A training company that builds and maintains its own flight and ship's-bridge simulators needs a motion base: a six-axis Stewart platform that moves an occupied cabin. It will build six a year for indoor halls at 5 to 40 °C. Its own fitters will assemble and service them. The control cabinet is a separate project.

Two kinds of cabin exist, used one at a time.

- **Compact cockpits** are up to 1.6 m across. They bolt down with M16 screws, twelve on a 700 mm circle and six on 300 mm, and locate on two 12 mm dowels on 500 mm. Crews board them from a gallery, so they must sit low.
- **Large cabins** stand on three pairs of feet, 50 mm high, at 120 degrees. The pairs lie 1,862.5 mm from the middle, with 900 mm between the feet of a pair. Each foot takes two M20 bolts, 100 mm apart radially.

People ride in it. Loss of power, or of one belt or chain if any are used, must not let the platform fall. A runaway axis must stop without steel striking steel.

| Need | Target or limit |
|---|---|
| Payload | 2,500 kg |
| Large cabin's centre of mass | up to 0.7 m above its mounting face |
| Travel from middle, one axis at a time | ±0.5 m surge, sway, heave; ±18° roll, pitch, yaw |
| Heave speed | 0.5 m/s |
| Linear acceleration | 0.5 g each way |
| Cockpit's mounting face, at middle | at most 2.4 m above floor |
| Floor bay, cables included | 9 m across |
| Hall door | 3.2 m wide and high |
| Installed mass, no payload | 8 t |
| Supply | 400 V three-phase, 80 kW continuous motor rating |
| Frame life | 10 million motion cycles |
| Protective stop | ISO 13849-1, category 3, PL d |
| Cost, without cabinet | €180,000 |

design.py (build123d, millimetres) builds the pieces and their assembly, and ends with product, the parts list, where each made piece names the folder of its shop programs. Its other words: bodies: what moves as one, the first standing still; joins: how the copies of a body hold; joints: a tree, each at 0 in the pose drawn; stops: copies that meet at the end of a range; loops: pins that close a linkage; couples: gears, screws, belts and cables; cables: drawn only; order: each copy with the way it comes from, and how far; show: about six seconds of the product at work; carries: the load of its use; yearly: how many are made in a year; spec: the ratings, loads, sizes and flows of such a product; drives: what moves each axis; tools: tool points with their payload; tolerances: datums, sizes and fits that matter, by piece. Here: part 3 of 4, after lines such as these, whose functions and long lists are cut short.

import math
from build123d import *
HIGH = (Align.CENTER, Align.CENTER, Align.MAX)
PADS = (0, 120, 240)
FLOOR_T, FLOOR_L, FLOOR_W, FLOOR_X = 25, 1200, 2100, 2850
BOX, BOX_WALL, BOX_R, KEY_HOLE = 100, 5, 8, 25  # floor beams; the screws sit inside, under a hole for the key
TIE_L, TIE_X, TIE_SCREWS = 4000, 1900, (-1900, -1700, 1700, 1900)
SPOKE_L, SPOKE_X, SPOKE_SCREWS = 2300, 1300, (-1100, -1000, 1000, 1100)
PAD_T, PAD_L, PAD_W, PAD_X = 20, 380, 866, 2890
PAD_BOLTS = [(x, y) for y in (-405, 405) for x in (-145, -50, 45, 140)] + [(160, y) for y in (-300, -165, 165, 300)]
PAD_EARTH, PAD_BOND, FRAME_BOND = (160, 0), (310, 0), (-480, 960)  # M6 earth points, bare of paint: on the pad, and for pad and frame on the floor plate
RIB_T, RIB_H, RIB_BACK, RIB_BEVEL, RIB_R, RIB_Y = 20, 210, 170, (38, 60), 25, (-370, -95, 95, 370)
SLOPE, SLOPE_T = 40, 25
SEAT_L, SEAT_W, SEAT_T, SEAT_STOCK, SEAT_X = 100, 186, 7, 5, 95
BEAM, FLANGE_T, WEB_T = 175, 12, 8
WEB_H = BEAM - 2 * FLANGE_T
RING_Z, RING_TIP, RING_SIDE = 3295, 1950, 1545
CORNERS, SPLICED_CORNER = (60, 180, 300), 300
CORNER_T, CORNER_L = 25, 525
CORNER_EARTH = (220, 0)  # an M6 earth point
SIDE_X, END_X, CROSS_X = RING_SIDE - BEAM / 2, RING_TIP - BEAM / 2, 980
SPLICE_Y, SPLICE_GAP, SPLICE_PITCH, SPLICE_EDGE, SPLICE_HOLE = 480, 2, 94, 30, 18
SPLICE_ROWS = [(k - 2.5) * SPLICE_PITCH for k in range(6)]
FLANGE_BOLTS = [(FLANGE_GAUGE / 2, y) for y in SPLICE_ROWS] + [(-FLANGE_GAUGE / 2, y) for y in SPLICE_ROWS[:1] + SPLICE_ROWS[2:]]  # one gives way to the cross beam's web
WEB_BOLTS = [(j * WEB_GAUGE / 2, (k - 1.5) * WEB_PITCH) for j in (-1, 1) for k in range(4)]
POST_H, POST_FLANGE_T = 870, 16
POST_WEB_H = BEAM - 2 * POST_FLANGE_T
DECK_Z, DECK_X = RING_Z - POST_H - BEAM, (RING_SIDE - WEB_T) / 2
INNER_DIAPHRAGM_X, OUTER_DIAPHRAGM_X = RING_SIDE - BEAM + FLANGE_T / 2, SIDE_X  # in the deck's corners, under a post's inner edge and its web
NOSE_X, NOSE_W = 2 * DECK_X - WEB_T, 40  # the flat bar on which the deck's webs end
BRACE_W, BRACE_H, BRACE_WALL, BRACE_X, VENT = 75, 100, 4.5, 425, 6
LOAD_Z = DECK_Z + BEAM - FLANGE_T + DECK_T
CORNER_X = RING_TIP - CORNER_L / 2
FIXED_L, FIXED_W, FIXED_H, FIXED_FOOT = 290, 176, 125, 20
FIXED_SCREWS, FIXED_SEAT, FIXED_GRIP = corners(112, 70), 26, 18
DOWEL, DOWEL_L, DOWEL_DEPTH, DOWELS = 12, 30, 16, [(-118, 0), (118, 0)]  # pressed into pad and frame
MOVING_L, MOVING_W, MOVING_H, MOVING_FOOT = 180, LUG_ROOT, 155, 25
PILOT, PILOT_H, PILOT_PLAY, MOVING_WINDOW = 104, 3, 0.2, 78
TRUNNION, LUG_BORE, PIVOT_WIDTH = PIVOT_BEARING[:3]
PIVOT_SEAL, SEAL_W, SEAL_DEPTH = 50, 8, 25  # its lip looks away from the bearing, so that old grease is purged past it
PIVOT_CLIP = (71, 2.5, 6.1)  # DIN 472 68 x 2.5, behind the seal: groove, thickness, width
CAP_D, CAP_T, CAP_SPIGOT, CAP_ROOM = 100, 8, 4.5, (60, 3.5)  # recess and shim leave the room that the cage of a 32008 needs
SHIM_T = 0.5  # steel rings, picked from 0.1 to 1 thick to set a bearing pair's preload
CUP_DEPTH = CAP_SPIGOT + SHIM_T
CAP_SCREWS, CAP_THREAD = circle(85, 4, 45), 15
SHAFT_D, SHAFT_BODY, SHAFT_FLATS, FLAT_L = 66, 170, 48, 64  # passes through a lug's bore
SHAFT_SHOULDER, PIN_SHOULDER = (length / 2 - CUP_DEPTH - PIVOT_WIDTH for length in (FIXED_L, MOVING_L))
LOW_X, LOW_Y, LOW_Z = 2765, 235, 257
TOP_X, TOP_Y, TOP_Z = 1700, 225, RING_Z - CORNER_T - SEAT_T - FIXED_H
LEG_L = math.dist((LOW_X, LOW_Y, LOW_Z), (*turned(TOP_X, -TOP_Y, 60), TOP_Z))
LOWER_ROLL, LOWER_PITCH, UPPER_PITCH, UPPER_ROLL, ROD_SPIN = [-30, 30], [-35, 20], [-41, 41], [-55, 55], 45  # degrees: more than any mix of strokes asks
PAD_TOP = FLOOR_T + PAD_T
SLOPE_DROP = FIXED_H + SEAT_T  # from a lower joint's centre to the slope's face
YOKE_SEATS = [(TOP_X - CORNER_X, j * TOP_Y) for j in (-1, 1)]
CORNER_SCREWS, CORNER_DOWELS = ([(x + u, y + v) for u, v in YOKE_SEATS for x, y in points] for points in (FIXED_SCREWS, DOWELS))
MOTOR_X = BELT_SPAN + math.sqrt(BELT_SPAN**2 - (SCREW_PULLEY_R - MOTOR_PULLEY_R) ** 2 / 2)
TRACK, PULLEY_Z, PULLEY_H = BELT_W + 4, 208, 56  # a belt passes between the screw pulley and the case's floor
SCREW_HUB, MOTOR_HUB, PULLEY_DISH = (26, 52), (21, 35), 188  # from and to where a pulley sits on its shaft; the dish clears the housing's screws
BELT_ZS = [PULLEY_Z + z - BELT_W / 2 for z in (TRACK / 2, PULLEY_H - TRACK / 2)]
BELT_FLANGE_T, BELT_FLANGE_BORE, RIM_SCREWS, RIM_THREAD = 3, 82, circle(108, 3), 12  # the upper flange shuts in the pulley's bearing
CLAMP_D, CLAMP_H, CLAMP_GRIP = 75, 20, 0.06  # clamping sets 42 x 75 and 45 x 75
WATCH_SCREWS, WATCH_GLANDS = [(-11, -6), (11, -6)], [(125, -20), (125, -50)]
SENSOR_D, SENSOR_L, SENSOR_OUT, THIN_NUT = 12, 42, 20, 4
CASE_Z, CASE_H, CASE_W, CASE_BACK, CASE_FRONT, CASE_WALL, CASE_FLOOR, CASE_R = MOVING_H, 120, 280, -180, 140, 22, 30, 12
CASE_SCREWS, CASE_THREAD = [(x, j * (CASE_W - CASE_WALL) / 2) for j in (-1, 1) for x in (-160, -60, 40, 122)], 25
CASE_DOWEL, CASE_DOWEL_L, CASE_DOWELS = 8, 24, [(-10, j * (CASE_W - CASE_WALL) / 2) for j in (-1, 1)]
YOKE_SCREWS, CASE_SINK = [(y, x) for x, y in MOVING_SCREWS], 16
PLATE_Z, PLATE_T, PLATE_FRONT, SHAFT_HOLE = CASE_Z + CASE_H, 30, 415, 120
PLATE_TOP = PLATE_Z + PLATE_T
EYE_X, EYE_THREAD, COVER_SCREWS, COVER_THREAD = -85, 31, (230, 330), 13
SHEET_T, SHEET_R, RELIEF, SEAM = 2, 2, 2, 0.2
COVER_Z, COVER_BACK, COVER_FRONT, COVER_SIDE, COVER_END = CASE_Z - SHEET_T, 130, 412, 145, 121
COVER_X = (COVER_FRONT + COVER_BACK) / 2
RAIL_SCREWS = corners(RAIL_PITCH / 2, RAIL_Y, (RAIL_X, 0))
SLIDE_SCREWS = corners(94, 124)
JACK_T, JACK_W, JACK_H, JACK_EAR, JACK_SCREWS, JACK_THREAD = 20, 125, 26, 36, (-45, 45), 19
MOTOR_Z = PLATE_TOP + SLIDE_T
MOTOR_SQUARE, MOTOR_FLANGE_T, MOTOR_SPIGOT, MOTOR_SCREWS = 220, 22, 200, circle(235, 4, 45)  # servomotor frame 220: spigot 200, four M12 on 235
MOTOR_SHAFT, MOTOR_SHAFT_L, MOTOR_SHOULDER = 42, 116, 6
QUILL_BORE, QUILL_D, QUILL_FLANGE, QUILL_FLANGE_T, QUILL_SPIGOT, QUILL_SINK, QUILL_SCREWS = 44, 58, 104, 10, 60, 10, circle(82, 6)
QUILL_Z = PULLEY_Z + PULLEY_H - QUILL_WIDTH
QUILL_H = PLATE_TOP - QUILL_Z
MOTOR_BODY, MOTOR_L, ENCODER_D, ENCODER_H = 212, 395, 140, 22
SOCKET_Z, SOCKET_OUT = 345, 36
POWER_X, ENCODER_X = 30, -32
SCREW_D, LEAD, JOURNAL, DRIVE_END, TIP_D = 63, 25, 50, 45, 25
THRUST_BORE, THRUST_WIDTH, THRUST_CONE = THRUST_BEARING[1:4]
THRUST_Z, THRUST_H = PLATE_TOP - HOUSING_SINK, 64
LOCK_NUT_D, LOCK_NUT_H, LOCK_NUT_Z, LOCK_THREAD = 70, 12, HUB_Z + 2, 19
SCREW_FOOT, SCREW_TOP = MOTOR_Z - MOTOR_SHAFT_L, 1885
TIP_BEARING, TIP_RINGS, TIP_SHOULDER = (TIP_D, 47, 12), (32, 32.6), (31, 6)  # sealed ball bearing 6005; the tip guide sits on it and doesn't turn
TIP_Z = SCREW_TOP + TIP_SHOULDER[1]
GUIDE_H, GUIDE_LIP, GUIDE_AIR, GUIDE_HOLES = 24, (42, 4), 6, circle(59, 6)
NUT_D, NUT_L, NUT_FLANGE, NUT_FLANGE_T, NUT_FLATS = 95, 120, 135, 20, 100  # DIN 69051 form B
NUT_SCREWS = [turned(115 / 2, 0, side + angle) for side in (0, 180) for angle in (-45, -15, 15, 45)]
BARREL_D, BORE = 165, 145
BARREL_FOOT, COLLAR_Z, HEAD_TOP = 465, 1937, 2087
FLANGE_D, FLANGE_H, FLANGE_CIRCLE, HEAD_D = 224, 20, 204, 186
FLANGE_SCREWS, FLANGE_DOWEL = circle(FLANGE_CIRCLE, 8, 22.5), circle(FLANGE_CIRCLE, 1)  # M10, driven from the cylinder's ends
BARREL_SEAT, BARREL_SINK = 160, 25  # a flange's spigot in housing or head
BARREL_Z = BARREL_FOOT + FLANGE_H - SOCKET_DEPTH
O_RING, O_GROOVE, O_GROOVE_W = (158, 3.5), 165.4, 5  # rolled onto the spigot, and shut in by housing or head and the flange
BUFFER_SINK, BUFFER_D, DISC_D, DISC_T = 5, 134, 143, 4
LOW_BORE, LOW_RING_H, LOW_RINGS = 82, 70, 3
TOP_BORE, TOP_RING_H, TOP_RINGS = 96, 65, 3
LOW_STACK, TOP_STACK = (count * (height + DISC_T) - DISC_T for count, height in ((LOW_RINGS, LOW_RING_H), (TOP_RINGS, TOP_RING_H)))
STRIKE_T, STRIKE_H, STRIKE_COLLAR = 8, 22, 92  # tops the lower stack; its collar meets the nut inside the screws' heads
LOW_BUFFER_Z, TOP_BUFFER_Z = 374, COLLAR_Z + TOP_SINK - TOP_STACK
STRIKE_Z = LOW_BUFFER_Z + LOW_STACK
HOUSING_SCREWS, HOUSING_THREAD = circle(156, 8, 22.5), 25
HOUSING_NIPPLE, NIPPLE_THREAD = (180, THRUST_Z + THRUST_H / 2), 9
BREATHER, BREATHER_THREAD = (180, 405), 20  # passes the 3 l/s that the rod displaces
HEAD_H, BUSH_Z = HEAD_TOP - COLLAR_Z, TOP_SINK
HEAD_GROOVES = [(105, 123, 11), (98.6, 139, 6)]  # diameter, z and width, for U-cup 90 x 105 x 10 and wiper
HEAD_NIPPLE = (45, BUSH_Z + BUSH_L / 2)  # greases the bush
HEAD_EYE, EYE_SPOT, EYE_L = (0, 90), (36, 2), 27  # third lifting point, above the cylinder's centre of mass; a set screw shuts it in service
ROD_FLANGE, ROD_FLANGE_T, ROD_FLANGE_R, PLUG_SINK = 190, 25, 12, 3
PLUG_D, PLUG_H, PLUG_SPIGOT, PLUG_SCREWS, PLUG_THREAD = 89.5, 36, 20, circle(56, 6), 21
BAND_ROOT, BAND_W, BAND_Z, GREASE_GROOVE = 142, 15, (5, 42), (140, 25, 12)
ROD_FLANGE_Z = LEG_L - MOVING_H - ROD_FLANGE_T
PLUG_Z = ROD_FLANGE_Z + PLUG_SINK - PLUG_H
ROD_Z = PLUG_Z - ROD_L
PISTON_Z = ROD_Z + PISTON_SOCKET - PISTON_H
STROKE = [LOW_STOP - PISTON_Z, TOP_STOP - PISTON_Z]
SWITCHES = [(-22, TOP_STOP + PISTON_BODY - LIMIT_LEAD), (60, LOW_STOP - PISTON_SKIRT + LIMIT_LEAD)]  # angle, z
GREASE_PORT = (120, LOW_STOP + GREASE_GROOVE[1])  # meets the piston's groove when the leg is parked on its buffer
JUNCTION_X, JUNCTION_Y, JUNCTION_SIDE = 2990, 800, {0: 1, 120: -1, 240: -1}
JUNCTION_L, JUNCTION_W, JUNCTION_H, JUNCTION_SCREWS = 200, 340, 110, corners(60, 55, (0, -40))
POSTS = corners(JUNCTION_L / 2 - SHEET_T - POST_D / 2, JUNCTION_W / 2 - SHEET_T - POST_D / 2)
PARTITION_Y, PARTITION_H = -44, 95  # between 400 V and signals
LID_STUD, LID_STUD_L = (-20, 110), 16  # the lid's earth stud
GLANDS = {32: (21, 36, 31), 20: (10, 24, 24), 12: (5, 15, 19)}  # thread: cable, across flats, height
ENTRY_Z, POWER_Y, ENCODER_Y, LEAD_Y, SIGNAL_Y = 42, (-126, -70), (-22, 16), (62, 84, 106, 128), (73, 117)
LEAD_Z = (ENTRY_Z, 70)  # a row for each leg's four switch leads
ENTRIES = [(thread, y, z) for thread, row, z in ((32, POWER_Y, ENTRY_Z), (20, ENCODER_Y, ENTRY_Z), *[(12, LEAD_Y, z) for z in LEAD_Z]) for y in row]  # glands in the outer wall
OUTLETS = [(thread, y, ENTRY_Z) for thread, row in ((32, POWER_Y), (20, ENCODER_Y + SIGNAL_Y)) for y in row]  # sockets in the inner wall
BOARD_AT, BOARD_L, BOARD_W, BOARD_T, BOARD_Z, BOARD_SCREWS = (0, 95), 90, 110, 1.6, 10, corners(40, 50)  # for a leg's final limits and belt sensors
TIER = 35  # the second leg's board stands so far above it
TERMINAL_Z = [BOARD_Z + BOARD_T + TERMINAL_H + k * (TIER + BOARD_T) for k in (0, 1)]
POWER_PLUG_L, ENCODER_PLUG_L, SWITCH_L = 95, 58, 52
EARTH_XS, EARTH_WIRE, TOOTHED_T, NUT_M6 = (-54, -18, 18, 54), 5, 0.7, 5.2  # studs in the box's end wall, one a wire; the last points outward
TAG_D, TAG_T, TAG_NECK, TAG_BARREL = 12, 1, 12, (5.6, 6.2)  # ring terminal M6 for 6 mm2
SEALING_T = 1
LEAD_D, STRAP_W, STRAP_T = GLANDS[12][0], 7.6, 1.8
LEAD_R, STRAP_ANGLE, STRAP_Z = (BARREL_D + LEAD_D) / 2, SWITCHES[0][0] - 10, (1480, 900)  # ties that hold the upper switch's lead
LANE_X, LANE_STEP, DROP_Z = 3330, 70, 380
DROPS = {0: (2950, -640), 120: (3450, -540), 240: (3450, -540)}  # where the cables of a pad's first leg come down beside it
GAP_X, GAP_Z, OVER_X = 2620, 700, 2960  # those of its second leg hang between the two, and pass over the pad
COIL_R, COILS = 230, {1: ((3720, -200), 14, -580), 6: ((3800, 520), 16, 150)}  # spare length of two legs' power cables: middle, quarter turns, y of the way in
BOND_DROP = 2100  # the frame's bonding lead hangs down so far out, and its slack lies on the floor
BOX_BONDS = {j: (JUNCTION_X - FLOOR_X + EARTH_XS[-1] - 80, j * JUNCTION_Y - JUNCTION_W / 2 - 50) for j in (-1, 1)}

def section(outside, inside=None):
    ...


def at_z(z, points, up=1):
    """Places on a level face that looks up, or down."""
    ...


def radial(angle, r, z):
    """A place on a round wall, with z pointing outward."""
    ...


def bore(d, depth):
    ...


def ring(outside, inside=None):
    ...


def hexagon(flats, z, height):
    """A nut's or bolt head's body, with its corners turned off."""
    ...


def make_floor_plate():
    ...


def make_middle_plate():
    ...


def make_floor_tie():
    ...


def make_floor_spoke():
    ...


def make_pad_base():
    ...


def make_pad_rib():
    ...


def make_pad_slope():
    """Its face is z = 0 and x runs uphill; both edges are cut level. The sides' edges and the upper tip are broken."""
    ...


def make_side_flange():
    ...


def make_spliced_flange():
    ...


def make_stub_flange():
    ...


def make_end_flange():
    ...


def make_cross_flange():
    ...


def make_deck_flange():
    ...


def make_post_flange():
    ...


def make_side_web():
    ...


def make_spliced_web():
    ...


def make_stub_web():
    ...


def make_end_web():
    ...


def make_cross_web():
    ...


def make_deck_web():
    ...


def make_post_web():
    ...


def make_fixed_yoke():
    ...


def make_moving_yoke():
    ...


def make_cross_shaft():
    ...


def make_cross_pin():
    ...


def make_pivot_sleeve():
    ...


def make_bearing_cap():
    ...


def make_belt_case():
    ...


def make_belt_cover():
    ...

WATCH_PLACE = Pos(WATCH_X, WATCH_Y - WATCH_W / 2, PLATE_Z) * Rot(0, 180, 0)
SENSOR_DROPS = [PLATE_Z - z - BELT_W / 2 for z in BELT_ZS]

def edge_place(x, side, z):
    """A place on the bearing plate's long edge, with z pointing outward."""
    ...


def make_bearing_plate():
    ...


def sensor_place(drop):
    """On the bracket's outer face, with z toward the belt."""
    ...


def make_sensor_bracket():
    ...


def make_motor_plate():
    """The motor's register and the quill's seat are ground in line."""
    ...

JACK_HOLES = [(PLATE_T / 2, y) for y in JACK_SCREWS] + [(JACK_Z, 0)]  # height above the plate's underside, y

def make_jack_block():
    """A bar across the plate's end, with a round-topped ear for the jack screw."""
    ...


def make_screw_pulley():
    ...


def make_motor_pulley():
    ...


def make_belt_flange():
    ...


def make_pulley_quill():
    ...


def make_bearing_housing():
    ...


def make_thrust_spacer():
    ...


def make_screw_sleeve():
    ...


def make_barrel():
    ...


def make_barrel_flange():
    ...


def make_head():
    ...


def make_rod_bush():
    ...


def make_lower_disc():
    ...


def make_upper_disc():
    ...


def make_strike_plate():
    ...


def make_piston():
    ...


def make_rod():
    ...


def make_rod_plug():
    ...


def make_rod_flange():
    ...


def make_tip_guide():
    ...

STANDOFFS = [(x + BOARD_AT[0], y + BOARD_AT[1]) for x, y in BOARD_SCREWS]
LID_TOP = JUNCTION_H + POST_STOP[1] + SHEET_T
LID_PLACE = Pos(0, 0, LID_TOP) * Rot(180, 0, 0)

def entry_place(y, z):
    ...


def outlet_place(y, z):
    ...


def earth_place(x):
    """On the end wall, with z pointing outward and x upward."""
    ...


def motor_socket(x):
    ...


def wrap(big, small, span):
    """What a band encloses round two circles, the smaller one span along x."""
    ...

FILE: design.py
def button_screw(d, length):
    head, height, key = {3: (5.7, 1.65, 2), 4: (7.6, 2.2, 2.5), 6: (10.5, 3.3, 4)}[d]
    with BuildPart() as screw:
        revolve(section([(d, -length, 0.1 * d), (d, 0), (head, 0), (head, 0.15 * height), (0.9 * head, 0.4 * height), (1.25 * key, height)]), Axis.Z)
        with BuildSketch(Plane.XY.offset(height)):
            RegularPolygon(key / 2, 6, major_radius=False)
        extrude(amount=-0.6 * height, mode=Mode.SUBTRACT)
    return screw.part


def hex_bolt(d, length):
    flats, height = {6: (10, 4), 10: (16, 6.4), 16: (24, 10), 20: (30, 12.5)}[d]
    with BuildPart() as bolt:
        revolve(section([(d, -length, 0.6), (d, 0)]), Axis.Z)
        add(hexagon(flats, 0, height))
    return bolt.part


def set_screw(d, length):
    with BuildPart() as screw:
        revolve(section([(d, -length, 0.6), (d, 0)]), Axis.Z)
        with BuildSketch():
            RegularPolygon(d / 4, 6, major_radius=False)
        extrude(amount=-0.39 * length, mode=Mode.SUBTRACT)
    return screw.part


def make_lid_stud():
    """Its ribbed neck bites into the sheet."""
    return ring([(6.1, 0), (6.1, SHEET_T), (6, SHEET_T), (6, LID_STUD_L, 0.6)])


def make_board_spacer():
    with BuildPart() as spacer:
        add(hexagon(5.5, 0, TIER))
        Cylinder(3 / 2, 6, align=HIGH)
        with at_z(TIER, [(0, 0)]):
            bore(3, 8)
    return spacer.part

def make_cable_tie():
    """Closed round the barrel and a switch's lead, which lies toward +x."""
    with BuildPart() as tie:
        with BuildSketch():
            add(wrap(BARREL_D / 2 + STRAP_T, LEAD_D / 2 + STRAP_T, LEAD_R))
            with Locations((0, BARREL_D / 2)):
                Rectangle(10, 7, align=(Align.CENTER, Align.MIN))
            add(wrap(BARREL_D / 2, LEAD_D / 2, LEAD_R), mode=Mode.SUBTRACT)
        extrude(amount=STRAP_W / 2, both=True)
    return tie.part


def tube(outside, inside, height):
    return ring([(outside, 0), (outside, height)], [(inside, 0), (inside, height)])


# ---------------------------------------------------------------- where the copies sit, and how they get there
# Screws on legs and pads are grade 10.9 or better, and go in with threadlocker; the splices' bolts are preloaded.
places, bodies, joins = {}, {"base": []}, []
joints, loops, couples, stops, drives, cables = [], [], [], [], [], []
UP, DOWN, FLIP = (0, 0, 1), (0, 0, -1), Rot(180, 0, 0)


def point(frame, *xyz):
    return [round(v, 4) for v in (frame * Pos(*xyz)).position]


def way(frame, xyz):
    return [round(v, 7) for v in (frame * Pos(*xyz)).position - frame.position]


def fit(piece, body, *where):
    """Adds copies of a piece to a body, and gives their names."""
    known = places.setdefault(piece, [])
    names = [f"{piece}-{len(known) + k + 1}" for k in range(len(where))]
    known.extend(where)
    bodies.setdefault(body, []).extend(names)
    return names


def put(steps, names, frame, toward=UP, travel=60, **words):
    """One step of the order: the copies come from that way in the frame. Gives the first one."""
    steps.append({"put": list(names), "from": way(frame, toward), "travel": travel, **words})
    return names[0]


def steer(steps, names, frame, *moves):
    """A step with several straight moves, given from the copy's place outward."""
    steps.append({"put": list(names), "path": [way(frame, move) for move in moves]})
    return names[0]


def mount(steps, piece, body, place, toward=UP, travel=60, **words):
    return put(steps, fit(piece, body, place), place, toward, travel, **words)


def screws(steps, piece, body, face, points, travel=60):
    """Screws that go into a face, which is z = 0 of that frame."""
    names = fit(piece, body, *[face * Pos(x, y) for x, y in points])
    put(steps, names, face, UP, travel)
    return names


def side_screws(steps, piece, body, face, points, travel):
    """Screws round a barrel or rod, which come in from the side."""
    for x, y in points:
        steer(steps, fit(piece, body, face * Pos(x, y)), face, (0, 0, travel), (2 * x, 2 * y, 0))


def lower(steps, name, own_steps, frame, toward=UP, travel=100):
    """A group that is built aside, and then put in as one."""
    steps.append({"group": name, "steps": own_steps})
    put(steps, ["@" + name], frame, toward, travel)


def join(how, one, *others):
    joins.extend([one, other, how] for other in others)


def bearing(steps, size, place, toward, housing, shaft, travel):
    """The cone is pressed onto shaft (body, copy); the cup is a push fit in the body housing, and the preload keeps it seated."""
    rings = fit(f"{size} bearing cup", housing, place) + fit(f"{size} bearing cone", shaft[0], place)
    put(steps, rings, place, toward, travel)
    join("press", rings[1], shaft[1])


def close_lugs(steps, frame, length, yoke, shaft, sideways):
    """Circlip, seal, bearing, shim and cap in both lugs of a yoke. The caps come from its tips (sideways -1) or from its foot (1)."""
    for angle in (0, 180):
        face = frame * radial(angle, length / 2, 0)
        join("snap", mount(steps, "Pivot circlip", yoke[0], face * Pos(0, 0, -SEAL_DEPTH - SEAL_W - PIVOT_CLIP[1]), travel=45), yoke[1])
        join("press", mount(steps, "Pivot seal", yoke[0], face * Pos(0, 0, -SEAL_DEPTH) * FLIP, DOWN, 45), yoke[1])
        bearing(steps, "Pivot", face * Pos(0, 0, -CUP_DEPTH) * FLIP, DOWN, yoke[0], shaft, 35)
        mount(steps, "Pivot shim", yoke[0], face * Pos(0, 0, -CUP_DEPTH), travel=12)
        steer(steps, fit("Bearing cap", yoke[0], face), face, (0, 0, CAP_SPIGOT + 1), (sideways * CAP_D, 0, 0))
        screws(steps, "Screw M6x20", yoke[0], face * Pos(0, 0, CAP_T), CAP_SCREWS, 25)
        mount(steps, "Grease nipple", yoke[0], face * Pos(0, 0, CAP_T), travel=10)


def cardan(fixed, leg, fixed_body, cross_body, moving_body):
    """fixed: the fixed yoke's frame; leg: z from the centre into the leg, y along the cross pin."""
    steps, moving = [], leg * Rot(0, 0, 90) * FLIP
    cross = Plane(fixed.position, way(leg, (0, 1, 0)), way(fixed, (1, 0, 0))).location
    yoke = mount(steps, "Fixed yoke", fixed_body, fixed)
    shaft = mount(steps, "Cross shaft", cross_body, cross, travel=FIXED_L + 10)
    close_lugs(steps, fixed, FIXED_L, (fixed_body, yoke), (cross_body, shaft), -1)
    clevis = mount(steps, "Moving yoke", moving_body, moving, DOWN, 130)
    pin = mount(steps, "Cross pin", cross_body, cross * Rot(0, 90, 0), travel=MOVING_L + 10)
    join("press", pin, shaft)
    for angle in (0, 180):
        mount(steps, "Pivot sleeve", cross_body, cross * radial(angle, SHAFT_FLATS / 2, 0), travel=75)
    close_lugs(steps, moving, MOVING_L, (moving_body, clevis), (cross_body, pin), 1)
    return steps


def stack(steps, body, frame, seat, kind, count, height):
    """A buffer's rings and discs, each bonded to the one before, from z = 0 of the frame upward. Gives the last ring."""
    for k in range(2 * count - 1):
        z = k // 2 * (height + DISC_T) + k % 2 * height
        layer = mount(steps, f"{kind} disc" if k % 2 else f"{kind} buffer", body, frame * Pos(0, 0, z), travel=100)
        join("glue", layer, seat)
        seat = layer
    return seat


def belt_drive(steps, n, leg, body, screw, rotor):
    """Sensors, pulleys and belts under the bearing plate; screw, rotor: (body, copy). Gives the two pulleys and the two belts."""
    bracket = leg * WATCH_PLACE
    mount(steps, "Sensor bracket", body, bracket, travel=80)
    screws(steps, "Screw M6x12", body, bracket * Pos(0, 0, SHEET_T), WATCH_SCREWS, 15)
    for drop in SENSOR_DROPS:
        face = bracket * sensor_place(drop)
        mount(steps, "Belt sensor", body, face, travel=30)
        for seat in (face, face * Pos(0, 0, -SHEET_T) * FLIP):
            mount(steps, "Sensor nut", body, seat, travel=25)

    on_screw, on_rotor = leg * Pos(0, 0, PULLEY_Z), leg * Pos(MOTOR_X, 0, PULLEY_Z)
    shafts = (("Screw", on_screw, SCREW_HUB, *screw), ("Motor", on_rotor, MOTOR_HUB, *rotor))
    for name, frame, hub, owner, shaft in shafts:
        join("press", mount(steps, f"{name} key", owner, frame * Pos(0, 0, sum(hub) / 2), (1, 0, 0), 15), shaft)
    own, wheels = [], [mount(steps, "Screw pulley", screw[0], on_screw, DOWN, 70)]
    wheels.append(mount(own, "Motor pulley", rotor[0], on_rotor))
    rings = fit("Quill bearing outer", rotor[0], leg * Pos(MOTOR_X, 0, QUILL_Z)) + fit("Quill bearing inner", body, leg * Pos(MOTOR_X, 0, QUILL_Z))
    join("press", put(own, rings, leg, UP, 30), wheels[1])
    belts = [mount(own, "Belt", body, leg * Pos(0, 0, z), toward, 30) for z, toward in zip(BELT_ZS, (DOWN, UP))]
    for face in (on_rotor * FLIP, on_rotor * Pos(0, 0, PULLEY_H)):
        mount(own, "Belt flange", rotor[0], face, travel=10)
        screws(own, "Screw M6x12", rotor[0], face * Pos(0, 0, BELT_FLANGE_T), RIM_SCREWS, 15)
    lower(steps, f"belts {n}", own, leg, DOWN, 70)
    for (name, frame, hub, owner, shaft), wheel in zip(shafts, wheels):
        join("press", mount(steps, f"{name} clamping set", owner, frame * Pos(0, 0, hub[0] - CLAMP_H), DOWN, 50), wheel, shaft)
    return wheels, belts


def cylinder(n, leg, barrel_body, rod_body, screw_body, rotor_body, neck):
    """The electric cylinder from its bearing plate to its rod flange, as it is tested on the bench. neck: the upper joint's frame, which clocks the rod."""
    steps, level = [], lambda z, x=0: leg * Pos(x, 0, z)
    rod_level = lambda z: neck * FLIP * Pos(0, 0, z - LEG_L)
    screw, ball_nut = fit("Ball screw", screw_body, leg) + fit("Ball nut", rod_body, rod_level(PISTON_Z))
    put(steps, [screw, ball_nut], leg)

    own, guide_body, clips = [], f"guide {n}", level(TIP_Z + TIP_BEARING[2])
    guide = mount(own, "Tip guide", guide_body, level(TIP_Z - GUIDE_LIP[1]))
    outer, inner = fit("Tip bearing outer", guide_body, level(TIP_Z)) + fit("Tip bearing inner", screw_body, level(TIP_Z))
    put(own, [outer, inner], leg, UP, 30)
    join("press", outer, guide)
    join("snap", mount(own, "Guide circlip", guide_body, clips, travel=15), guide)
    lower(steps, f"tip guide {n}", own, leg, UP, 40)
    join("press", inner, screw)
    join("snap", mount(steps, "Circlip", screw_body, clips, travel=15), screw)

    own = []
    piston = mount(own, "Piston", rod_body, rod_level(PISTON_Z))
    rod = mount(own, "Rod", rod_body, rod_level(ROD_Z))
    join("weld", rod, piston, mount(own, "Rod plug", rod_body, rod_level(PLUG_Z)))  # MAG, in grooves; rod, piston and nut seat are then ground in one setting
    for z, toward, travel in zip(BAND_Z, (DOWN, UP), (70, 120)):
        mount(own, "Guide band", rod_body, rod_level(PISTON_Z + z), toward, travel)
    lower(steps, f"rod {n}", own, leg, UP, 340)
    screws(steps, "Screw M12x40", rod_body, rod_level(PISTON_Z - NUT_FLANGE_T) * FLIP, NUT_SCREWS)

    own, flanges = [], (level(BARREL_FOOT + FLANGE_H) * FLIP, level(COLLAR_Z - FLANGE_H))
    barrel = mount(own, "Barrel", barrel_body, level(BARREL_Z))
    for place in flanges:
        flange, face = mount(own, "Barrel flange", barrel_body, place, travel=30), place * Pos(0, 0, FLANGE_H)
        join("weld", barrel, flange)  # MAG, on the flange's back; bore, spigot and face are then finished, and the holes drilled in line with the ports
        join("press", flange, *screws(own, "Case dowel", barrel_body, face * Pos(0, 0, -CASE_DOWEL_L / 2), FLANGE_DOWEL, 20))
        join("press", flange, mount(own, "O-ring", barrel_body, face * Pos(0, 0, O_GROOVE_W / 2), travel=40))  # stretched on
    lower(steps, f"barrel {n}", own, leg, DOWN, COLLAR_Z + BARREL_SINK - SCREW_FOOT + 10)

    own = []
    low_buffer = stack(own, barrel_body, level(LOW_BUFFER_Z), mount(own, "Bearing housing", barrel_body, level(PLATE_TOP)), "Lower", LOW_RINGS, LOW_RING_H)
    strike = mount(own, "Strike plate", barrel_body, level(STRIKE_Z))
    join("glue", strike, low_buffer)
    for piece, (angle, z) in (("Grease nipple", HOUSING_NIPPLE), ("Breather", BREATHER)):
        mount(own, piece, barrel_body, leg * radial(angle, HEAD_D / 2, z), travel=15)
    lower(steps, f"housing {n}", own, leg, DOWN, STRIKE_Z + STRIKE_H - SCREW_FOOT + 10)
    screws(steps, "Screw M10x35", barrel_body, level(BARREL_FOOT - FLANGE_H) * FLIP, FLANGE_SCREWS, 40)
    bearing(steps, "Thrust", level(THRUST_Z + THRUST_H) * FLIP, UP, barrel_body, (screw_body, screw), 170)
    mount(steps, "Thrust spacer", screw_body, level(THRUST_Z + THRUST_WIDTH + SHIM_T), DOWN, 140)
    mount(steps, "Thrust shim", screw_body, level(THRUST_Z + THRUST_WIDTH), DOWN, 140)
    bearing(steps, "Thrust", level(THRUST_Z), DOWN, barrel_body, (screw_body, screw), 130)

    own = []
    bearing_plate = mount(own, "Bearing plate", barrel_body, level(PLATE_Z))
    join("press", mount(own, "Screw seal", barrel_body, level(PLATE_Z + 10), travel=30), bearing_plate)
    screws(own, "Gland M12", barrel_body, level(PLATE_TOP), WATCH_GLANDS, 15)
    lower(steps, f"plate {n}", own, leg, DOWN, 110)
    screws(steps, "Screw M12x50", barrel_body, level(PLATE_Z) * FLIP, HOUSING_SCREWS)
    mount(steps, "Screw sleeve", screw_body, level(LOCK_NUT_Z + LOCK_NUT_H), DOWN, 100)
    mount(steps, "Lock nut", screw_body, level(LOCK_NUT_Z), DOWN, 75)

    own = []
    head = mount(own, "Head", barrel_body, level(COLLAR_Z))
    join("press", head, mount(own, "Rod seal", barrel_body, level(COLLAR_Z + HEAD_GROOVES[0][1] + 1), UP, 40))
    mount(own, "Wiper", barrel_body, level(COLLAR_Z + HEAD_GROOVES[1][1]), UP, 20)
    join("press", head, mount(own, "Rod bush", barrel_body, level(COLLAR_Z + BUSH_Z), DOWN, 130))
    top_buffer = stack(own, barrel_body, level(TOP_BUFFER_Z + TOP_STACK) * FLIP, head, "Upper", TOP_RINGS, TOP_RING_H)
    mount(own, "Grease nipple", barrel_body, level(COLLAR_Z) * radial(HEAD_NIPPLE[0], HEAD_D / 2, HEAD_NIPPLE[1]), travel=10)
    mount(own, "Eye plug", barrel_body, level(COLLAR_Z) * radial(HEAD_EYE[0], HEAD_D / 2 - EYE_SPOT[1], HEAD_EYE[1]), travel=25)
    lower(steps, f"head {n}", own, leg, UP, ROD_FLANGE_Z - TOP_BUFFER_Z + 20)
    screws(steps, "Screw M10x35", barrel_body, level(COLLAR_Z + FLANGE_H), FLANGE_SCREWS, 40)
    mount(steps, "Rod flange", rod_body, rod_level(ROD_FLANGE_Z), travel=20)
    screws(steps, "Screw M10x35", rod_body, rod_level(ROD_FLANGE_Z + ROD_FLANGE_T - PILOT_H - 1), PLUG_SCREWS)
    for angle, z in SWITCHES:
        own, port = [], leg * radial(angle, BARREL_D / 2, z)
        mount(own, "Limit switch", barrel_body, port)
        mount(own, "Switch nut", barrel_body, port, DOWN, 15)
        lower(steps, f"switch {n} at {z}", own, port, UP, 15)
    mount(steps, "Grease nipple", barrel_body, leg * radial(GREASE_PORT[0], BARREL_D / 2, GREASE_PORT[1]), travel=10)

    own = []
    mount(own, "Motor plate", barrel_body, level(PLATE_TOP, MOTOR_X))
    mount(own, "Pulley quill", barrel_body, level(QUILL_Z, MOTOR_X), DOWN, 20)
    screws(own, "Screw M6x20", barrel_body, level(PLATE_TOP - QUILL_FLANGE_T, MOTOR_X) * FLIP, QUILL_SCREWS, 25)
    lower(steps, f"slide {n}", own, leg, UP, QUILL_H + 10)
    screws(steps, "Washer M12", barrel_body, level(MOTOR_Z, MOTOR_X), SLIDE_SCREWS, 10)
    screws(steps, "Screw M12x40", barrel_body, level(MOTOR_Z + 2.5, MOTOR_X), SLIDE_SCREWS)
    motor, rotor = fit("Servomotor", barrel_body, level(MOTOR_Z, MOTOR_X)) + fit("Motor shaft", rotor_body, level(MOTOR_Z, MOTOR_X))
    put(steps, [motor, rotor], leg, UP, MOTOR_SHAFT_L + 20)
    screws(steps, "Screw M12x40", barrel_body, level(MOTOR_Z + MOTOR_FLANGE_T, MOTOR_X), MOTOR_SCREWS)
    wheels, belts = belt_drive(steps, n, leg, barrel_body, (screw_body, screw), (rotor_body, rotor))
    block = leg * Pos(PLATE_FRONT, 0, PLATE_Z) * Rot(0, 90, 0) * Rot(0, 0, 180)
    mount(steps, "Jack block", barrel_body, block, travel=20)
    screws(steps, "Screw M10x35", barrel_body, block * Pos(0, 0, JACK_T), JACK_HOLES[:2])
    screws(steps, "Jack screw", barrel_body, block * Pos(0, 0, JACK_T), JACK_HOLES[2:])
    for side in (-1, 1):  # the crane takes the cylinder by these two and by a third in the head, and lands it foot first
        mount(steps, "Eye bolt", barrel_body, leg * edge_place(EYE_X, side, PLATE_Z + PLATE_T / 2) * Rot(0, 0, 90), travel=35)

    stroke = f"leg {n}.slide"
    joints.extend([
        {"name": f"leg {n}", "type": "turn-slide", "on": barrel_body, "moves": rod_body, "at": point(leg, 0, 0, COLLAR_Z), "axis": way(leg, UP), "range": {"slide": STROKE, "turn": [-ROD_SPIN, ROD_SPIN]}},
        {"name": f"screw {n}", "type": "hinge", "on": barrel_body, "moves": screw_body, "at": point(leg, 0, 0, THRUST_Z), "axis": way(leg, UP)},
        {"name": f"guide {n}", "type": "hinge", "on": screw_body, "moves": guide_body, "at": point(leg, 0, 0, TIP_Z + TIP_BEARING[2] / 2), "axis": way(leg, UP)},
        {"name": f"motor {n}", "type": "hinge", "on": barrel_body, "moves": rotor_body, "at": point(leg, MOTOR_X, 0, MOTOR_Z), "axis": way(leg, UP)}])
    couples.append({"follows": f"screw {n}", "drive": stroke, "ratio": -360 / LEAD, "between": [screw, ball_nut], "unit": True})
    couples.extend({"follows": f"motor {n}", "drive": f"screw {n}", "between": wheels[::-1], "belt": belt} for belt in belts)
    stops.extend([{"joint": stroke, "at": STROKE[0], "between": [ball_nut, strike]}, {"joint": stroke, "at": STROKE[1], "between": [piston, top_buffer]}])
    # 70 N m rated and 120 N m at the controller's force limit, x 1.5 x 2 pi / 25 mm x 0.88. The rest of the motor's 175 N m is for speeding up
    # rotor, pulleys and screw. 500 mm/s is 1800 rpm, with a weakened field above 1500
    drives.append({"joint": stroke, "by": [motor, rotor], "rated": 23000, "peak": 40000, "speed": 500, "brake": True})
    return steps


def pivot_frame(centre, other, pivot):
    """z from a joint's centre along the leg, y square to the leg and to the fixed pivot."""
    along = (other - centre).normalized()
    return Plane(centre, along.cross(pivot).cross(along), along).location


def build_leg(n, pad, side):
    """One leg on its pad; gives its frame and its upper yoke's."""
    foot = Rot(0, 0, pad) * Pos(LOW_X, side * LOW_Y, LOW_Z) * Rot(0, -SLOPE, 0)
    top = Rot(0, 0, pad + 60 * side) * Pos(TOP_X, -side * TOP_Y, TOP_Z) * FLIP
    leg = pivot_frame(foot.position, top.position, Vector(way(foot, (1, 0, 0))))
    neck = pivot_frame(top.position, foot.position, Vector(way(top, (1, 0, 0))))
    low_cross, barrel, rod, top_cross = (f"{name} {n}" for name in ("lower cross", "cylinder", "rod", "upper cross"))
    hinge = lambda name, on, moves, frame, axis, span: {"name": f"{name} {n}", "type": "hinge", "on": on, "moves": moves, "at": point(frame, 0, 0, 0), "axis": way(frame, axis), "range": span}
    joints.extend([hinge("lower roll", "base", low_cross, foot, (-side, 0, 0), LOWER_ROLL), hinge("lower pitch", low_cross, barrel, leg, (0, 1, 0), LOWER_PITCH)])

    join("press", slopes[pad], *screws(order, "Dowel", "base", foot * Pos(0, 0, -FIXED_H - DOWEL_L / 2), DOWELS, 25))
    lower(order, f"lower joint {n}", cardan(foot, leg, "base", low_cross, barrel), foot, UP, 40)
    screws(order, "Screw M16x45", "base", foot * Pos(0, 0, FIXED_GRIP - FIXED_H), FIXED_SCREWS, 50)
    own = []
    case = mount(own, "Belt case", barrel, leg * Pos(0, 0, CASE_Z))
    mount(own, "Case plug", barrel, leg * Pos(0, 0, CASE_Z + PILOT_H + 1) * FLIP, travel=30)  # a key reaches it through the moving yoke's window
    lower(order, f"case {n}", own, leg, UP, 20)
    join("press", case, *screws(order, "Case dowel", barrel, leg * Pos(0, 0, PLATE_Z - CASE_DOWEL_L / 2), CASE_DOWELS, 20))
    screws(order, "Screw M16x40", barrel, leg * Pos(0, 0, CASE_Z + CASE_FLOOR - CASE_SINK), YOKE_SCREWS)
    lower(order, f"cylinder {n}", cylinder(n, leg, barrel, rod, f"spindle {n}", f"rotor {n}", neck), leg, UP, 100)
    screws(order, "Screw M10x50", barrel, leg * Pos(0, 0, PLATE_TOP), CASE_SCREWS)
    # For new belts the legs are parked on their buffers, and only the cover and the motor pulley come off: the belts pass under the screw pulley.
    mount(order, "Belt cover", barrel, leg * Pos(COVER_X, 0, COVER_Z), (1, 0, 0), 290)
    screws(order, "Bolt M6x12", barrel, leg * Pos(0, 0, COVER_Z) * FLIP, RAIL_SCREWS, 15)
    for j in (-1, 1):
        screws(order, "Screw M6x12", barrel, leg * edge_place(0, j, PLATE_Z + PLATE_T / 3) * Pos(0, 0, SHEET_T), [(x, 0) for x in COVER_SCREWS], 15)
    lower(order, f"upper joint {n}", cardan(top, neck, "platform", top_cross, rod), leg, UP, 30)
    side_screws(order, "Screw M16x45", rod, neck * Pos(0, 0, MOVING_H + ROD_FLANGE_T), YOKE_SCREWS, 50)

    joints.append(hinge("upper pitch", rod, top_cross, neck, (0, 1, 0), UPPER_PITCH))
    if n == 1:
        joints.append(hinge("upper roll", top_cross, "platform", top, (1, 0, 0), UPPER_ROLL))
    else:
        loops.extend({"between": [top_cross, "platform"], "at": point(top, j * (SHAFT_SHOULDER + PIVOT_WIDTH / 2), 0, 0), "axis": way(top, (1, 0, 0))} for j in (-1, 1))  # its two bearings
    return leg, top


def build_floor():
    frames = [Rot(0, 0, a) for a in PADS]
    put(order, fit("Middle plate", "base", Location()) + fit("Floor plate", "base", *[f * Pos(FLOOR_X, 0, 0) for f in frames]), Location())
    for piece, holes, frames in (("Floor tie", TIE_SCREWS, [Rot(0, 0, a) * Pos(TIE_X, 0, FLOOR_T) for a in CORNERS]),
                                 ("Floor spoke", SPOKE_SCREWS, [f * Pos(SPOKE_X, 0, FLOOR_T) * Rot(0, 0, 90) for f in frames])):
        for frame in frames:
            mount(order, piece, "base", frame * Pos(0, 0, BOX / 2))
            screws(order, "Screw M16x25", "base", frame * Pos(0, 0, BOX_WALL), [(0, y) for y in holes], 130)


def seat_pads(steps, body, carrier, face, seats):
    """Two for each yoke, welded all round onto that face of the carrier."""
    pads = fit("Seat pad", body, *[face * Pos(*seat) * Rot(0, 0, turn) for seat in seats for turn in (0, 180)])
    put(steps, pads, face)
    join("weld", carrier, *pads)


def build_pad(pad):
    own, frame = [], Rot(0, 0, pad) * Pos(PAD_X, 0, FLOOR_T)
    base = mount(own, "Pad base", "base", frame)
    ribs = fit("Pad rib", "base", *[frame * Pos(0, y + RIB_T / 2, PAD_T) * Rot(90, 0, 0) for y in RIB_Y])
    put(own, ribs, frame)
    face = Rot(0, 0, pad) * Pos(LOW_X, 0, LOW_Z) * Rot(0, -SLOPE, 0) * Pos(0, 0, -SLOPE_DROP)
    slope = mount(own, "Pad slope", "base", face)
    seat_pads(own, "base", slope, face, [(0, -LOW_Y), (0, LOW_Y)])
    join("weld", base, *ribs, slope)  # MAG fillets
    join("weld", slope, *ribs)
    lower(order, f"pad {pad}", own, frame)
    screws(order, "Bolt M20x40", "base", frame * Pos(0, 0, PAD_T), PAD_BOLTS)
    return slope


def h_beam(steps, kind, frame, toward, travel, flipped=False, web_h=WEB_H):
    """Two flanges welded to a web, about the frame's y axis. Gives lower flange, web and upper flange."""
    own, axis = [], frame * FLIP if flipped else frame
    names = fit(f"{kind} flange", "platform", axis * Pos(0, 0, -BEAM / 2)) + fit(f"{kind} web", "platform", axis) + fit(f"{kind} flange", "platform", axis * Pos(0, 0, web_h / 2))
    names = names[::-1] if flipped else names
    for name in names:
        put(own, [name], frame)
    join("weld", names[1], names[0], names[2])  # MAG fillets, 6 mm
    lower(steps, names[1].replace(" web", " beam").lower(), own, frame, toward, travel)
    return names


def butt(beam, *others):
    for other in others:
        for pair in zip(beam, other):
            join("weld", *pair)


def splice(steps, frame, side):
    """The bolted joint of a side beam, on that side of its middle. What sits inside the beam comes down past the cross beam."""
    joint, down_from = frame * Pos(0, side * SPLICE_Y, 0), (0, 0, 250)
    outer, inner = (joint * Pos(j * 1.5 * WEB_T, 0, 0) * Rot(0, 90 * j, 0) for j in (1, -1))
    mount(steps, "Web splice", "platform", outer * Pos(0, 0, -WEB_T), travel=90)
    steer(steps, fit("Web splice", "platform", inner * Pos(0, 0, -WEB_T)), joint, (0, side * 180, 0), (-110, 0, 0), down_from)
    for z, y in WEB_BOLTS:
        steer(steps, fit("Bolt M16x45", "platform", inner * Pos(z, side * y)), joint, (-46, 0, 0), (-85, side * 250, 0), down_from)
    screws(steps, "Nut M16", "platform", outer, WEB_BOLTS, 90)
    for j in (-1, 1):
        mount(steps, "Flange splice", "platform", joint * Rot(90 - 90 * side, 0, 0) * Pos(0, 0, j * (BEAM + FLANGE_T) / 2 - FLANGE_T / 2), (0, 0, j), 20)
    for j, turn in ((1, Location()), (-1, FLIP)):  # heads inside the beam, nuts outside
        for x, y in FLANGE_BOLTS:
            aside = (100, 0, 0) if x > 0 else (-100, side * (150 if y > SPLICE_ROWS[0] else -120), 0)
            steer(steps, fit("Bolt M16x55", "platform", joint * Pos(x, side * y, j * WEB_H / 2) * turn * FLIP), joint, (0, 0, -58 * j), aside, down_from)
        screws(steps, "Nut M16", "platform", joint * Pos(0, 0, j * (BEAM / 2 + FLANGE_T)) * turn, [(x, j * side * y) for x, y in FLANGE_BOLTS], 35)


def build_frame():
    main, nose, out, inward = [], [], (1, 0, 0), (-1, 0, 0)
    ring_at = lambda angle, x: Rot(0, 0, angle) * Pos(x, 0, RING_Z + BEAM / 2)
    deck_top = DECK_Z + BEAM
    braces = fit("Deck brace", "platform", *[Rot(0, 0, a) * Pos(BRACE_X, 0, deck_top - FLANGE_T - BRACE_H / 2) for a in PADS])
    put(main, braces, Location())
    deck = {a: h_beam(main, "Deck", Rot(0, 0, a) * Pos(DECK_X, 0, DECK_Z + BEAM / 2), out, 100) for a in CORNERS}
    for brace, a in zip(braces, PADS):
        left, right, tip = deck[(a + 60) % 360], deck[(a - 60) % 360], Rot(0, 0, a) * Pos(0, 0, DECK_Z + BEAM / 2)
        butt(left[::2], right[::2])
        join("weld", brace, left[1], right[1])
        join("weld", mount(main, "Deck nose", "platform", tip * radial(0, NOSE_X, 0)), *left, *right)
        for piece, x in (("Outer diaphragm", OUTER_DIAPHRAGM_X), ("Inner diaphragm", INNER_DIAPHRAGM_X)):
            join("weld", mount(main, piece, "platform", tip * Pos(x, 0), inward, 400), *left, *right)
    sheet = mount(main, "Deck plate", "platform", Pos(0, 0, deck_top - FLANGE_T))
    join("weld", sheet, *[beam[2] for beam in deck.values()], *braces, mount(main, "Load plate", "platform", Pos(0, 0, LOAD_Z)))

    sides, stubs, undersides = {}, {}, {}
    for a in PADS:
        post = h_beam(main, "Post", Rot(0, 0, a) * Pos(SIDE_X, 0, deck_top + POST_H / 2) * Rot(90, 0, 0), (0, 1, 0), 60, web_h=POST_WEB_H)
        join("weld", deck[(a + 60) % 360][2], *post[:2])  # MAG, K butt welds, here and under the ring
        join("weld", deck[(a - 60) % 360][2], *post[1:])
        turn = (SPLICED_CORNER - a + 180) % 360 - 180
        sides[a] = h_beam(main, "Spliced" if abs(turn) == 60 else "Side", ring_at(a, SIDE_X), UP, 60, turn == -60)
        join("weld", sides[a][0], *post)
        inside = ring_at(a, SIDE_X - WEB_T / 2) * Rot(0, 0, 180)
        stiffeners = [mount(main, "Ring stiffener", "platform", inside * Pos(0, y) * Rot(90, 0, 0), out, 100) for y in (BEAM / 2, -WEB_H / 2)]
        for stiffener in stiffeners:
            join("weld", stiffener, *sides[a])
        join("weld", mount(main, "Web doubler", "platform", inside * Rot(0, 90, 0), travel=100), *sides[a][::2], *stiffeners)
        if abs(turn) == 60:
            stubs[a] = h_beam(nose, "Stub", ring_at(a, SIDE_X), UP, 60, turn == -60)
    for a in CORNERS:
        steps, beams = (nose, stubs) if a == SPLICED_CORNER else (main, sides)
        both = [beams[(a + j) % 360] for j in (-60, 60)]
        end = h_beam(steps, "End", ring_at(a, END_X), out, 100)
        butt(end, *both)
        cabin_seats.append(end[2])
        under = Rot(0, 0, a) * Pos(CORNER_X, 0, RING_Z - CORNER_T)
        corner_plate = mount(steps, "Corner plate", "platform", under, DOWN)
        join("weld", corner_plate, end[0], *[beam[0] for beam in both])
        seat_pads(steps, "platform", corner_plate, under * FLIP, YOKE_SEATS)
        undersides[corner_plate] = under * FLIP
        butt(h_beam(main, "Cross", ring_at(a, CROSS_X), inward, 200), *[sides[(a + j) % 360] for j in (-60, 60)])

    steps = []
    lower(steps, "main section", main, Location())
    lower(steps, "corner section", nose, Rot(0, 0, SPLICED_CORNER), out)
    for a in stubs:
        splice(steps, ring_at(a, SIDE_X), 1 if (SPLICED_CORNER - a) % 360 == 60 else -1)
    for corner_plate, face in undersides.items():
        join("press", corner_plate, *screws(steps, "Dowel", "platform", face * Pos(0, 0, SEAT_T - DOWEL_L / 2), CORNER_DOWELS, 25))
    lower(order, "frame", steps, Location())


def earth_stack(steps, face):
    """On a stud that stands out of that face: a toothed washer and a nut that bite the sheet, then one wire's terminal under a second nut. Gives the terminal's place."""
    tag = face * Pos(0, 0, TOOTHED_T + NUT_M6)
    for piece, place in (("Toothed washer", face), ("Nut M6", face * Pos(0, 0, TOOTHED_T)), ("Ring terminal", tag), ("Nut M6", tag * Pos(0, 0, TAG_T))):
        mount(steps, piece, "base", place, travel=22)
    return tag


def earth_point(body, face):
    """A terminal screwed to bare steel. Gives its place."""
    for piece, z in (("Ring terminal", 0), ("Toothed washer", TAG_T), ("Screw M6x12", TAG_T + TOOTHED_T)):
        mount(order, piece, body, face * Pos(0, 0, z), travel=15)
    return face

def build_junction(pad):
    """Gives the box's frame, and the places of its earth terminals: two for the sockets, one for the lid, one outside, and the lid's own."""
    own, box = [], Rot(0, 0, pad) * Pos(JUNCTION_X, JUNCTION_SIDE[pad] * JUNCTION_Y, FLOOR_T)
    shell, floor = mount(own, "Junction box", "base", box), box * Pos(0, 0, SHEET_T)
    wall = mount(own, "Partition", "base", floor * Pos(0, PARTITION_Y + SHEET_T / 2) * Rot(90, 0, 0), (0, 1, 0), JUNCTION_H)
    join("weld", shell, wall, *screws(own, "Corner post", "base", floor, POSTS, JUNCTION_H))  # TIG; the corners and their reliefs are welded tight
    standoffs = fit("Standoff", "base", *[box * Pos(x, y) for x, y in STANDOFFS])
    put(own, standoffs, box, DOWN, 15)
    join("press", shell, *standoffs)  # standoffs and the lid's stud are clinched into the sheet
    for z, holder in ((BOARD_Z, "Board spacer"), (BOARD_Z + BOARD_T + TIER, "Screw M3x6")):
        mount(own, "Limit board", "base", box * Pos(*BOARD_AT, z), travel=110)
        screws(own, holder, "base", box * Pos(0, 0, z + BOARD_T), STANDOFFS, 10)
    for place, holes, name in ((entry_place, ENTRIES, "Gland M{}".format), (outlet_place, OUTLETS, {32: "Power socket", 20: "Signal socket"}.get)):
        for thread, y, z in holes:
            mount(own, name(thread), "base", box * place(y, z), travel=15)
            mount(own, f"Locknut M{thread}", "base", box * place(y, z) * Pos(0, 0, -SHEET_T) * FLIP, travel=12)
    tags = []
    for x in EARTH_XS:
        outside = box * earth_place(x)
        inside = outside * Pos(0, 0, -SHEET_T) * FLIP
        head, face = (inside, outside * Rot(0, 0, 90)) if x == EARTH_XS[-1] else (outside, inside)
        mount(own, "Earth stud", "base", head, travel=25)
        tags.append(earth_stack(own, face))
    lower(order, f"junction {pad}", own, box)
    screws(order, "Sealing ring", "base", floor, JUNCTION_SCREWS, 5)
    screws(order, "Screw M6x12", "base", floor * Pos(0, 0, SEALING_T), JUNCTION_SCREWS, 15)
    own, top = [], box * LID_PLACE
    lid = mount(own, "Junction lid", "base", top)
    join("press", lid, mount(own, "Lid stud", "base", top * Pos(*LID_STUD), DOWN, 20))
    join("glue", lid, mount(own, "Lid gasket", "base", top * Pos(0, 0, SHEET_T), travel=30))
    tags.append(earth_stack(own, top * Pos(*LID_STUD, SHEET_T)))
    lower(order, f"lid {pad}", own, box, UP, 35)
    screws(order, "Screw M4x8", "base", box * Pos(0, 0, LID_TOP), POSTS, 12)
    return box, tags


order, cabin_seats = [], []
build_floor()
slopes = {pad: build_pad(pad) for pad in PADS}
LEGS = [(pad, side) for pad in PADS for side in (-1, 1)]
legs = {n: build_leg(n, pad, side) for n, (pad, side) in enumerate(LEGS, 1)}
build_frame()
for leg, top in legs.values():
    for x, y in FIXED_SCREWS:  # round the skirt, and up into the corner plate
        steer(order, fit("Screw M16x45", "platform", top * Pos(x, y, FIXED_GRIP - FIXED_H)), top, (0, 0, 50), (0, y / 2, 0), (2 * x, 0, 0))
boxes = {pad: build_junction(pad) for pad in PADS}
for n, (leg, top) in legs.items():
    for piece, x in (("Power plug", POWER_X), ("Encoder plug", ENCODER_X)):
        mount(order, piece, f"cylinder {n}", leg * Pos(MOTOR_X, 0, MOTOR_Z) * motor_socket(x), travel=20)
    for strap in fit("Cable tie", f"cylinder {n}", *[leg * Rot(0, 0, STRAP_ANGLE) * Pos(0, 0, z) for z in STRAP_Z]):
        order.append({"put": [strap], "in_place": "tied"})
        join("tie", strap, f"Barrel-{n}")


# Supply rails, all from the cabinet, which plugs into the sockets of the three junction boxes:
#   400 V three-phase from one fused servo drive a leg, 28 A rated and 70 A peak: power socket, power cable 4 x 6 + 2 x 1.5 mm2, motor.
#   Protective earth: the cable's fourth core to the motor; a wire from each power socket and from the lid, each to a stud of its own in the box;
#   and bonding leads from box to floor plate, from floor plate to pad, and from one floor plate to the frame.
#   24 V brake, 1.5 A a leg, from the drive's brake output: two cores of the same cable. Without it the brake closes.
#   5 V encoder, 0.2 A a leg, from the drive's feedback input: signal socket, encoder cable, motor. The controller slows a leg toward its ends by it.
#   24 V switches, 0.15 A a leg: signal socket, fused board, two final limits and two belt sensors.
# The stop is a safety controller's, in the cabinet, apart from the motion controller (ISO 13849 category 3, PL d). Every switch has two outputs, and each
# of the 48 has a core and an input of its own. A limit pulses and checks its outputs all the time; a belt sensor's two are opposed, and its light is
# switched off for a test before every start. One output that drops or disagrees with its mate, the stop button or the gate of the fence round the
# machine opens both torque-off channels of all six drives and closes the brakes, until it is reset.
# A key switch and a hold-to-run button on the cabinet get the machine back, at 10 mm/s, which the drives watch by their safety encoders:
#   Recover: a leg on a limit may move only away from it. One faulty switch or lost belt may be muted, and the platform lowered on the other belt.
#   Park: the lower limits are muted, and the legs settle on their buffers, which takes all load off the belts.
#   Without mains, the cabinet's battery lifts the brakes with the windings shorted, and the platform sinks onto its buffers. With a dead brake coil, a
#   14 mm key in the screw's foot holds the leg (85 N m at rated force), the release screws lift the brake, and the leg is wound down by hand.
def cable(d, *through, finish="black rubber"):
    cables.append({"d": d, "finish": finish, "through": [[body, point(frame, *at), way(frame, toward)] for body, frame, at, toward in through]})


def wire_leg(n, pad, side):
    leg, body, ground, box = legs[n][0], f"cylinder {n}", Rot(0, 0, pad), boxes[pad][0]
    run, index, out, inward = JUNCTION_SIDE[pad], (side + 1) // 2, (0, -1, 0), (-1, 0, 0)
    motor, wall, mouth = leg * Pos(MOTOR_X, 0, MOTOR_Z), JUNCTION_L / 2, -MOTOR_BODY / 2 - SOCKET_OUT

    def to_box(d, y, lane, coil=(), height=ENTRY_Z):
        """A hanging loop, the run along the floor plate, and the way in through the gland."""
        x, z, end = LANE_X + lane - index * LANE_STEP, FLOOR_T + d / 2, run * JUNCTION_Y + y
        if index:
            drop = lane - 20
            stations = [("base", ground, (GAP_X, drop, GAP_Z), DOWN), ("base", ground, (OVER_X, drop, DROP_Z), (1, 0, 0)), *coil]
        else:
            drop = DROPS[pad][1] + lane
            stations = [("base", ground, (DROPS[pad][0] + lane, drop, DROP_Z), DOWN), *coil]
        if index or run > 0:
            stations += [("base", ground, (x, drop + run * 260, z), (0, run, 0))] * (not coil) + [("base", ground, (x, end - run * 150, z), (0, run, 0))]
        return stations + [("base", box, (wall + 60, y, height), inward), ("base", box, (wall - 12, y, height), inward)]

    power, encoder, lead = (GLANDS[thread][0] for thread in (32, 20, 12))
    turns = []
    if n in COILS:
        middle, quarters, way_in = COILS[n]
        turns = [("base", ground, (LANE_X, way_in, FLOOR_T + power), (1, 0, 0))]
        turns += [("base", ground * Pos(*middle) * Rot(0, 0, 90 * k - 90), (COIL_R - 3 * k, 0, power * (0.5 + k * 0.27)), (0, 1, 0)) for k in range(quarters)]
    for d, x, length, y, lane, coil in ((power, POWER_X, POWER_PLUG_L, POWER_Y[index], 0, turns), (encoder, ENCODER_X, ENCODER_PLUG_L, ENCODER_Y[index], 25, ())):
        cable(d, (body, motor, (x, mouth - length, SOCKET_Z), out), *to_box(d, y, lane, coil), ("base", box, (10 - wall, y, ENTRY_Z), inward))
    for k, (angle, z) in enumerate(SWITCHES):
        switch, y = leg * Rot(0, 0, angle), LEAD_Y[k]
        down_the_barrel = [(body, leg * Rot(0, 0, STRAP_ANGLE), (LEAD_R, 0, level), DOWN) for level in STRAP_Z]
        past_the_motor = [(body, leg, (MOTOR_X - MOTOR_BODY / 2 - 25, 0, z), out)]
        cable(lead, (body, switch, (BARREL_D / 2 + SWITCH_L, 0, z), (1, 0, 0)), *(past_the_motor if k else down_the_barrel),
              (body, motor, (ENCODER_X - 30 - 8 * k, mouth - ENCODER_PLUG_L, SOCKET_Z), out), *to_box(lead, y, 40 + 8 * k, height=LEAD_Z[index]),
              ("base", box, (BOARD_L / 2 - 6, y, TERMINAL_Z[index]), inward), finish="grey rubber")
    for k, (drop, (x, y)) in enumerate(zip(SENSOR_DROPS[::-1], WATCH_GLANDS)):
        entry = LEAD_Y[2 + k]
        cable(lead, (body, leg * WATCH_PLACE * sensor_place(drop), (0, 0, SENSOR_OUT - SENSOR_L), DOWN), (body, leg, (x, y, PLATE_Z), UP), (body, leg, (x, y, PLATE_TOP + GLANDS[12][2]), UP),
              (body, leg, (x + 8 * k, -MOTOR_BODY / 2, PLATE_TOP + 110 - 20 * k), out), *to_box(lead, entry, 56 + 8 * k, height=LEAD_Z[index]),
              ("base", box, (BOARD_L / 2 - 6, entry, TERMINAL_Z[index]), inward), finish="grey rubber")


def from_tag(body, tag):
    return body, tag, (TAG_NECK + TAG_BARREL[1], 0, TAG_BARREL[0] / 2), (1, 0, 0)


def earth_wire(tag, *through):
    """6 mm2, green and yellow; it ends in that terminal on the base."""
    cable(EARTH_WIRE, *through, (*from_tag("base", tag)[:3], (-1, 0, 0)), finish="#8aa626 plastic")


def wire_pad(pad):
    (box, tags), plate_top, back = boxes[pad], Rot(0, 0, pad) * Pos(FLOOR_X, 0, FLOOR_T), 10 - JUNCTION_L / 2
    for y, z in zip(SIGNAL_Y, TERMINAL_Z):
        cable(7, ("base", box, (6 - BOARD_L / 2, BOARD_AT[1], z), (-1, 0, 0)), ("base", box, (back, y, ENTRY_Z), (-1, 0, 0)), finish="grey rubber")
    for y, tag in zip(POWER_Y, tags):
        earth_wire(tag, ("base", box, (back, y, ENTRY_Z), (1, 0, 0)))
    earth_wire(tags[2], from_tag("base", tags[4]))
    earth_wire(earth_point("base", plate_top * Pos(*BOX_BONDS[JUNCTION_SIDE[pad]])), from_tag("base", tags[3]))
    on_pad = earth_point("base", Rot(0, 0, pad) * Pos(PAD_X, 0, PAD_TOP) * Pos(*PAD_EARTH))
    earth_wire(earth_point("base", plate_top * Pos(*PAD_BOND) * Rot(0, 0, 180)), from_tag("base", on_pad))


for n, (pad, side) in enumerate(LEGS, 1):
    wire_leg(n, pad, side)
for pad in PADS:
    wire_pad(pad)
corner = Rot(0, 0, CORNERS[1])
on_frame = earth_point("platform", corner * Pos(CORNER_X, 0, RING_Z - CORNER_T) * Pos(*CORNER_EARTH) * FLIP)
earth_wire(earth_point("base", Rot(0, 0, PADS[1]) * Pos(FLOOR_X, 0, FLOOR_T) * Pos(*FRAME_BOND) * Rot(0, 0, 90)), from_tag("platform", on_frame),
           ("platform", corner, (BOND_DROP, 0, RING_Z - 400), DOWN), ("base", corner, (BOND_DROP, -300, DROP_Z), DOWN), ("base", corner, (BOND_DROP, -900, EARTH_WIRE), (0, -1, 0)))


def copies(piece, shape):
    return [place * shape for place in places[piece]]


if __name__ == "__main__":
    assembly = Compound(children=[
        *copies("Floor plate", make_floor_plate()),  # Floor plate
        *copies("Middle plate", make_middle_plate()),  # Middle plate
        *copies("Floor tie", make_floor_tie()),  # Floor tie
        *copies("Floor spoke", make_floor_spoke()),  # Floor spoke
        *copies("Pad base", make_pad_base()),  # Pad base
        *copies("Pad rib", make_pad_rib()),  # Pad rib
        *copies("Pad slope", make_pad_slope()),  # Pad slope
        *copies("Fixed yoke", make_fixed_yoke()),  # Fixed yoke
        *copies("Moving yoke", make_moving_yoke()),  # Moving yoke
        *copies("Cross shaft", make_cross_shaft()),  # Cross shaft
        *copies("Cross pin", make_cross_pin()),  # Cross pin
        *copies("Pivot sleeve", make_pivot_sleeve()),  # Pivot sleeve
        *copies("Bearing cap", make_bearing_cap()),  # Bearing cap
        *copies("Belt case", make_belt_case()),  # Belt case
        *copies("Belt cover", make_belt_cover()),  # Belt cover
        *copies("Bearing plate", make_bearing_plate()),  # Bearing plate
        *copies("Motor plate", make_motor_plate()),  # Motor plate
        *copies("Jack block", make_jack_block()),  # Jack block
        *copies("Screw pulley", make_screw_pulley()),  # Screw pulley
        *copies("Motor pulley", make_motor_pulley()),  # Motor pulley
        *copies("Belt flange", make_belt_flange()),  # Belt flange
        *copies("Pulley quill", make_pulley_quill()),  # Pulley quill
        *copies("Sensor bracket", make_sensor_bracket()),  # Sensor bracket
        *copies("Bearing housing", make_bearing_housing()),  # Bearing housing
        *copies("Thrust spacer", make_thrust_spacer()),  # Thrust spacer
        *copies("Screw sleeve", make_screw_sleeve()),  # Screw sleeve
        *copies("Barrel", make_barrel()),  # Barrel
        *copies("Barrel flange", make_barrel_flange()),  # Barrel flange
        *copies("Head", make_head()),  # Head
        *copies("Rod bush", make_rod_bush()),  # Rod bush
        *copies("Piston", make_piston()),  # Piston
        *copies("Rod", make_rod()),  # Rod
        *copies("Rod plug", make_rod_plug()),  # Rod plug
        *copies("Rod flange", make_rod_flange()),  # Rod flange
        *copies("Tip guide", make_tip_guide()),  # Tip guide
        *copies("Lower disc", make_lower_disc()),  # Lower disc
        *copies("Upper disc", make_upper_disc()),  # Upper disc
        *copies("Strike plate", make_strike_plate()),  # Strike plate
        *copies("Side flange", make_side_flange()),  # Side flange
        *copies("Side web", make_side_web()),  # Side web
        *copies("Spliced flange", make_spliced_flange()),  # Spliced flange
        *copies("Spliced web", make_spliced_web()),  # Spliced web
        *copies("Stub flange", make_stub_flange()),  # Stub flange
        *copies("Stub web", make_stub_web()),  # Stub web
        *copies("End flange", make_end_flange()),  # End flange
        *copies("End web", make_end_web()),  # End web
        *copies("Cross flange", make_cross_flange()),  # Cross flange
        *copies("Cross web", make_cross_web()),  # Cross web
        *copies("Deck flange", make_deck_flange()),  # Deck flange
        *copies("Deck web", make_deck_web()),  # Deck web
        *copies("Post flange", make_post_flange()),  # Post flange
        *copies("Post web", make_post_web()),  # Post web
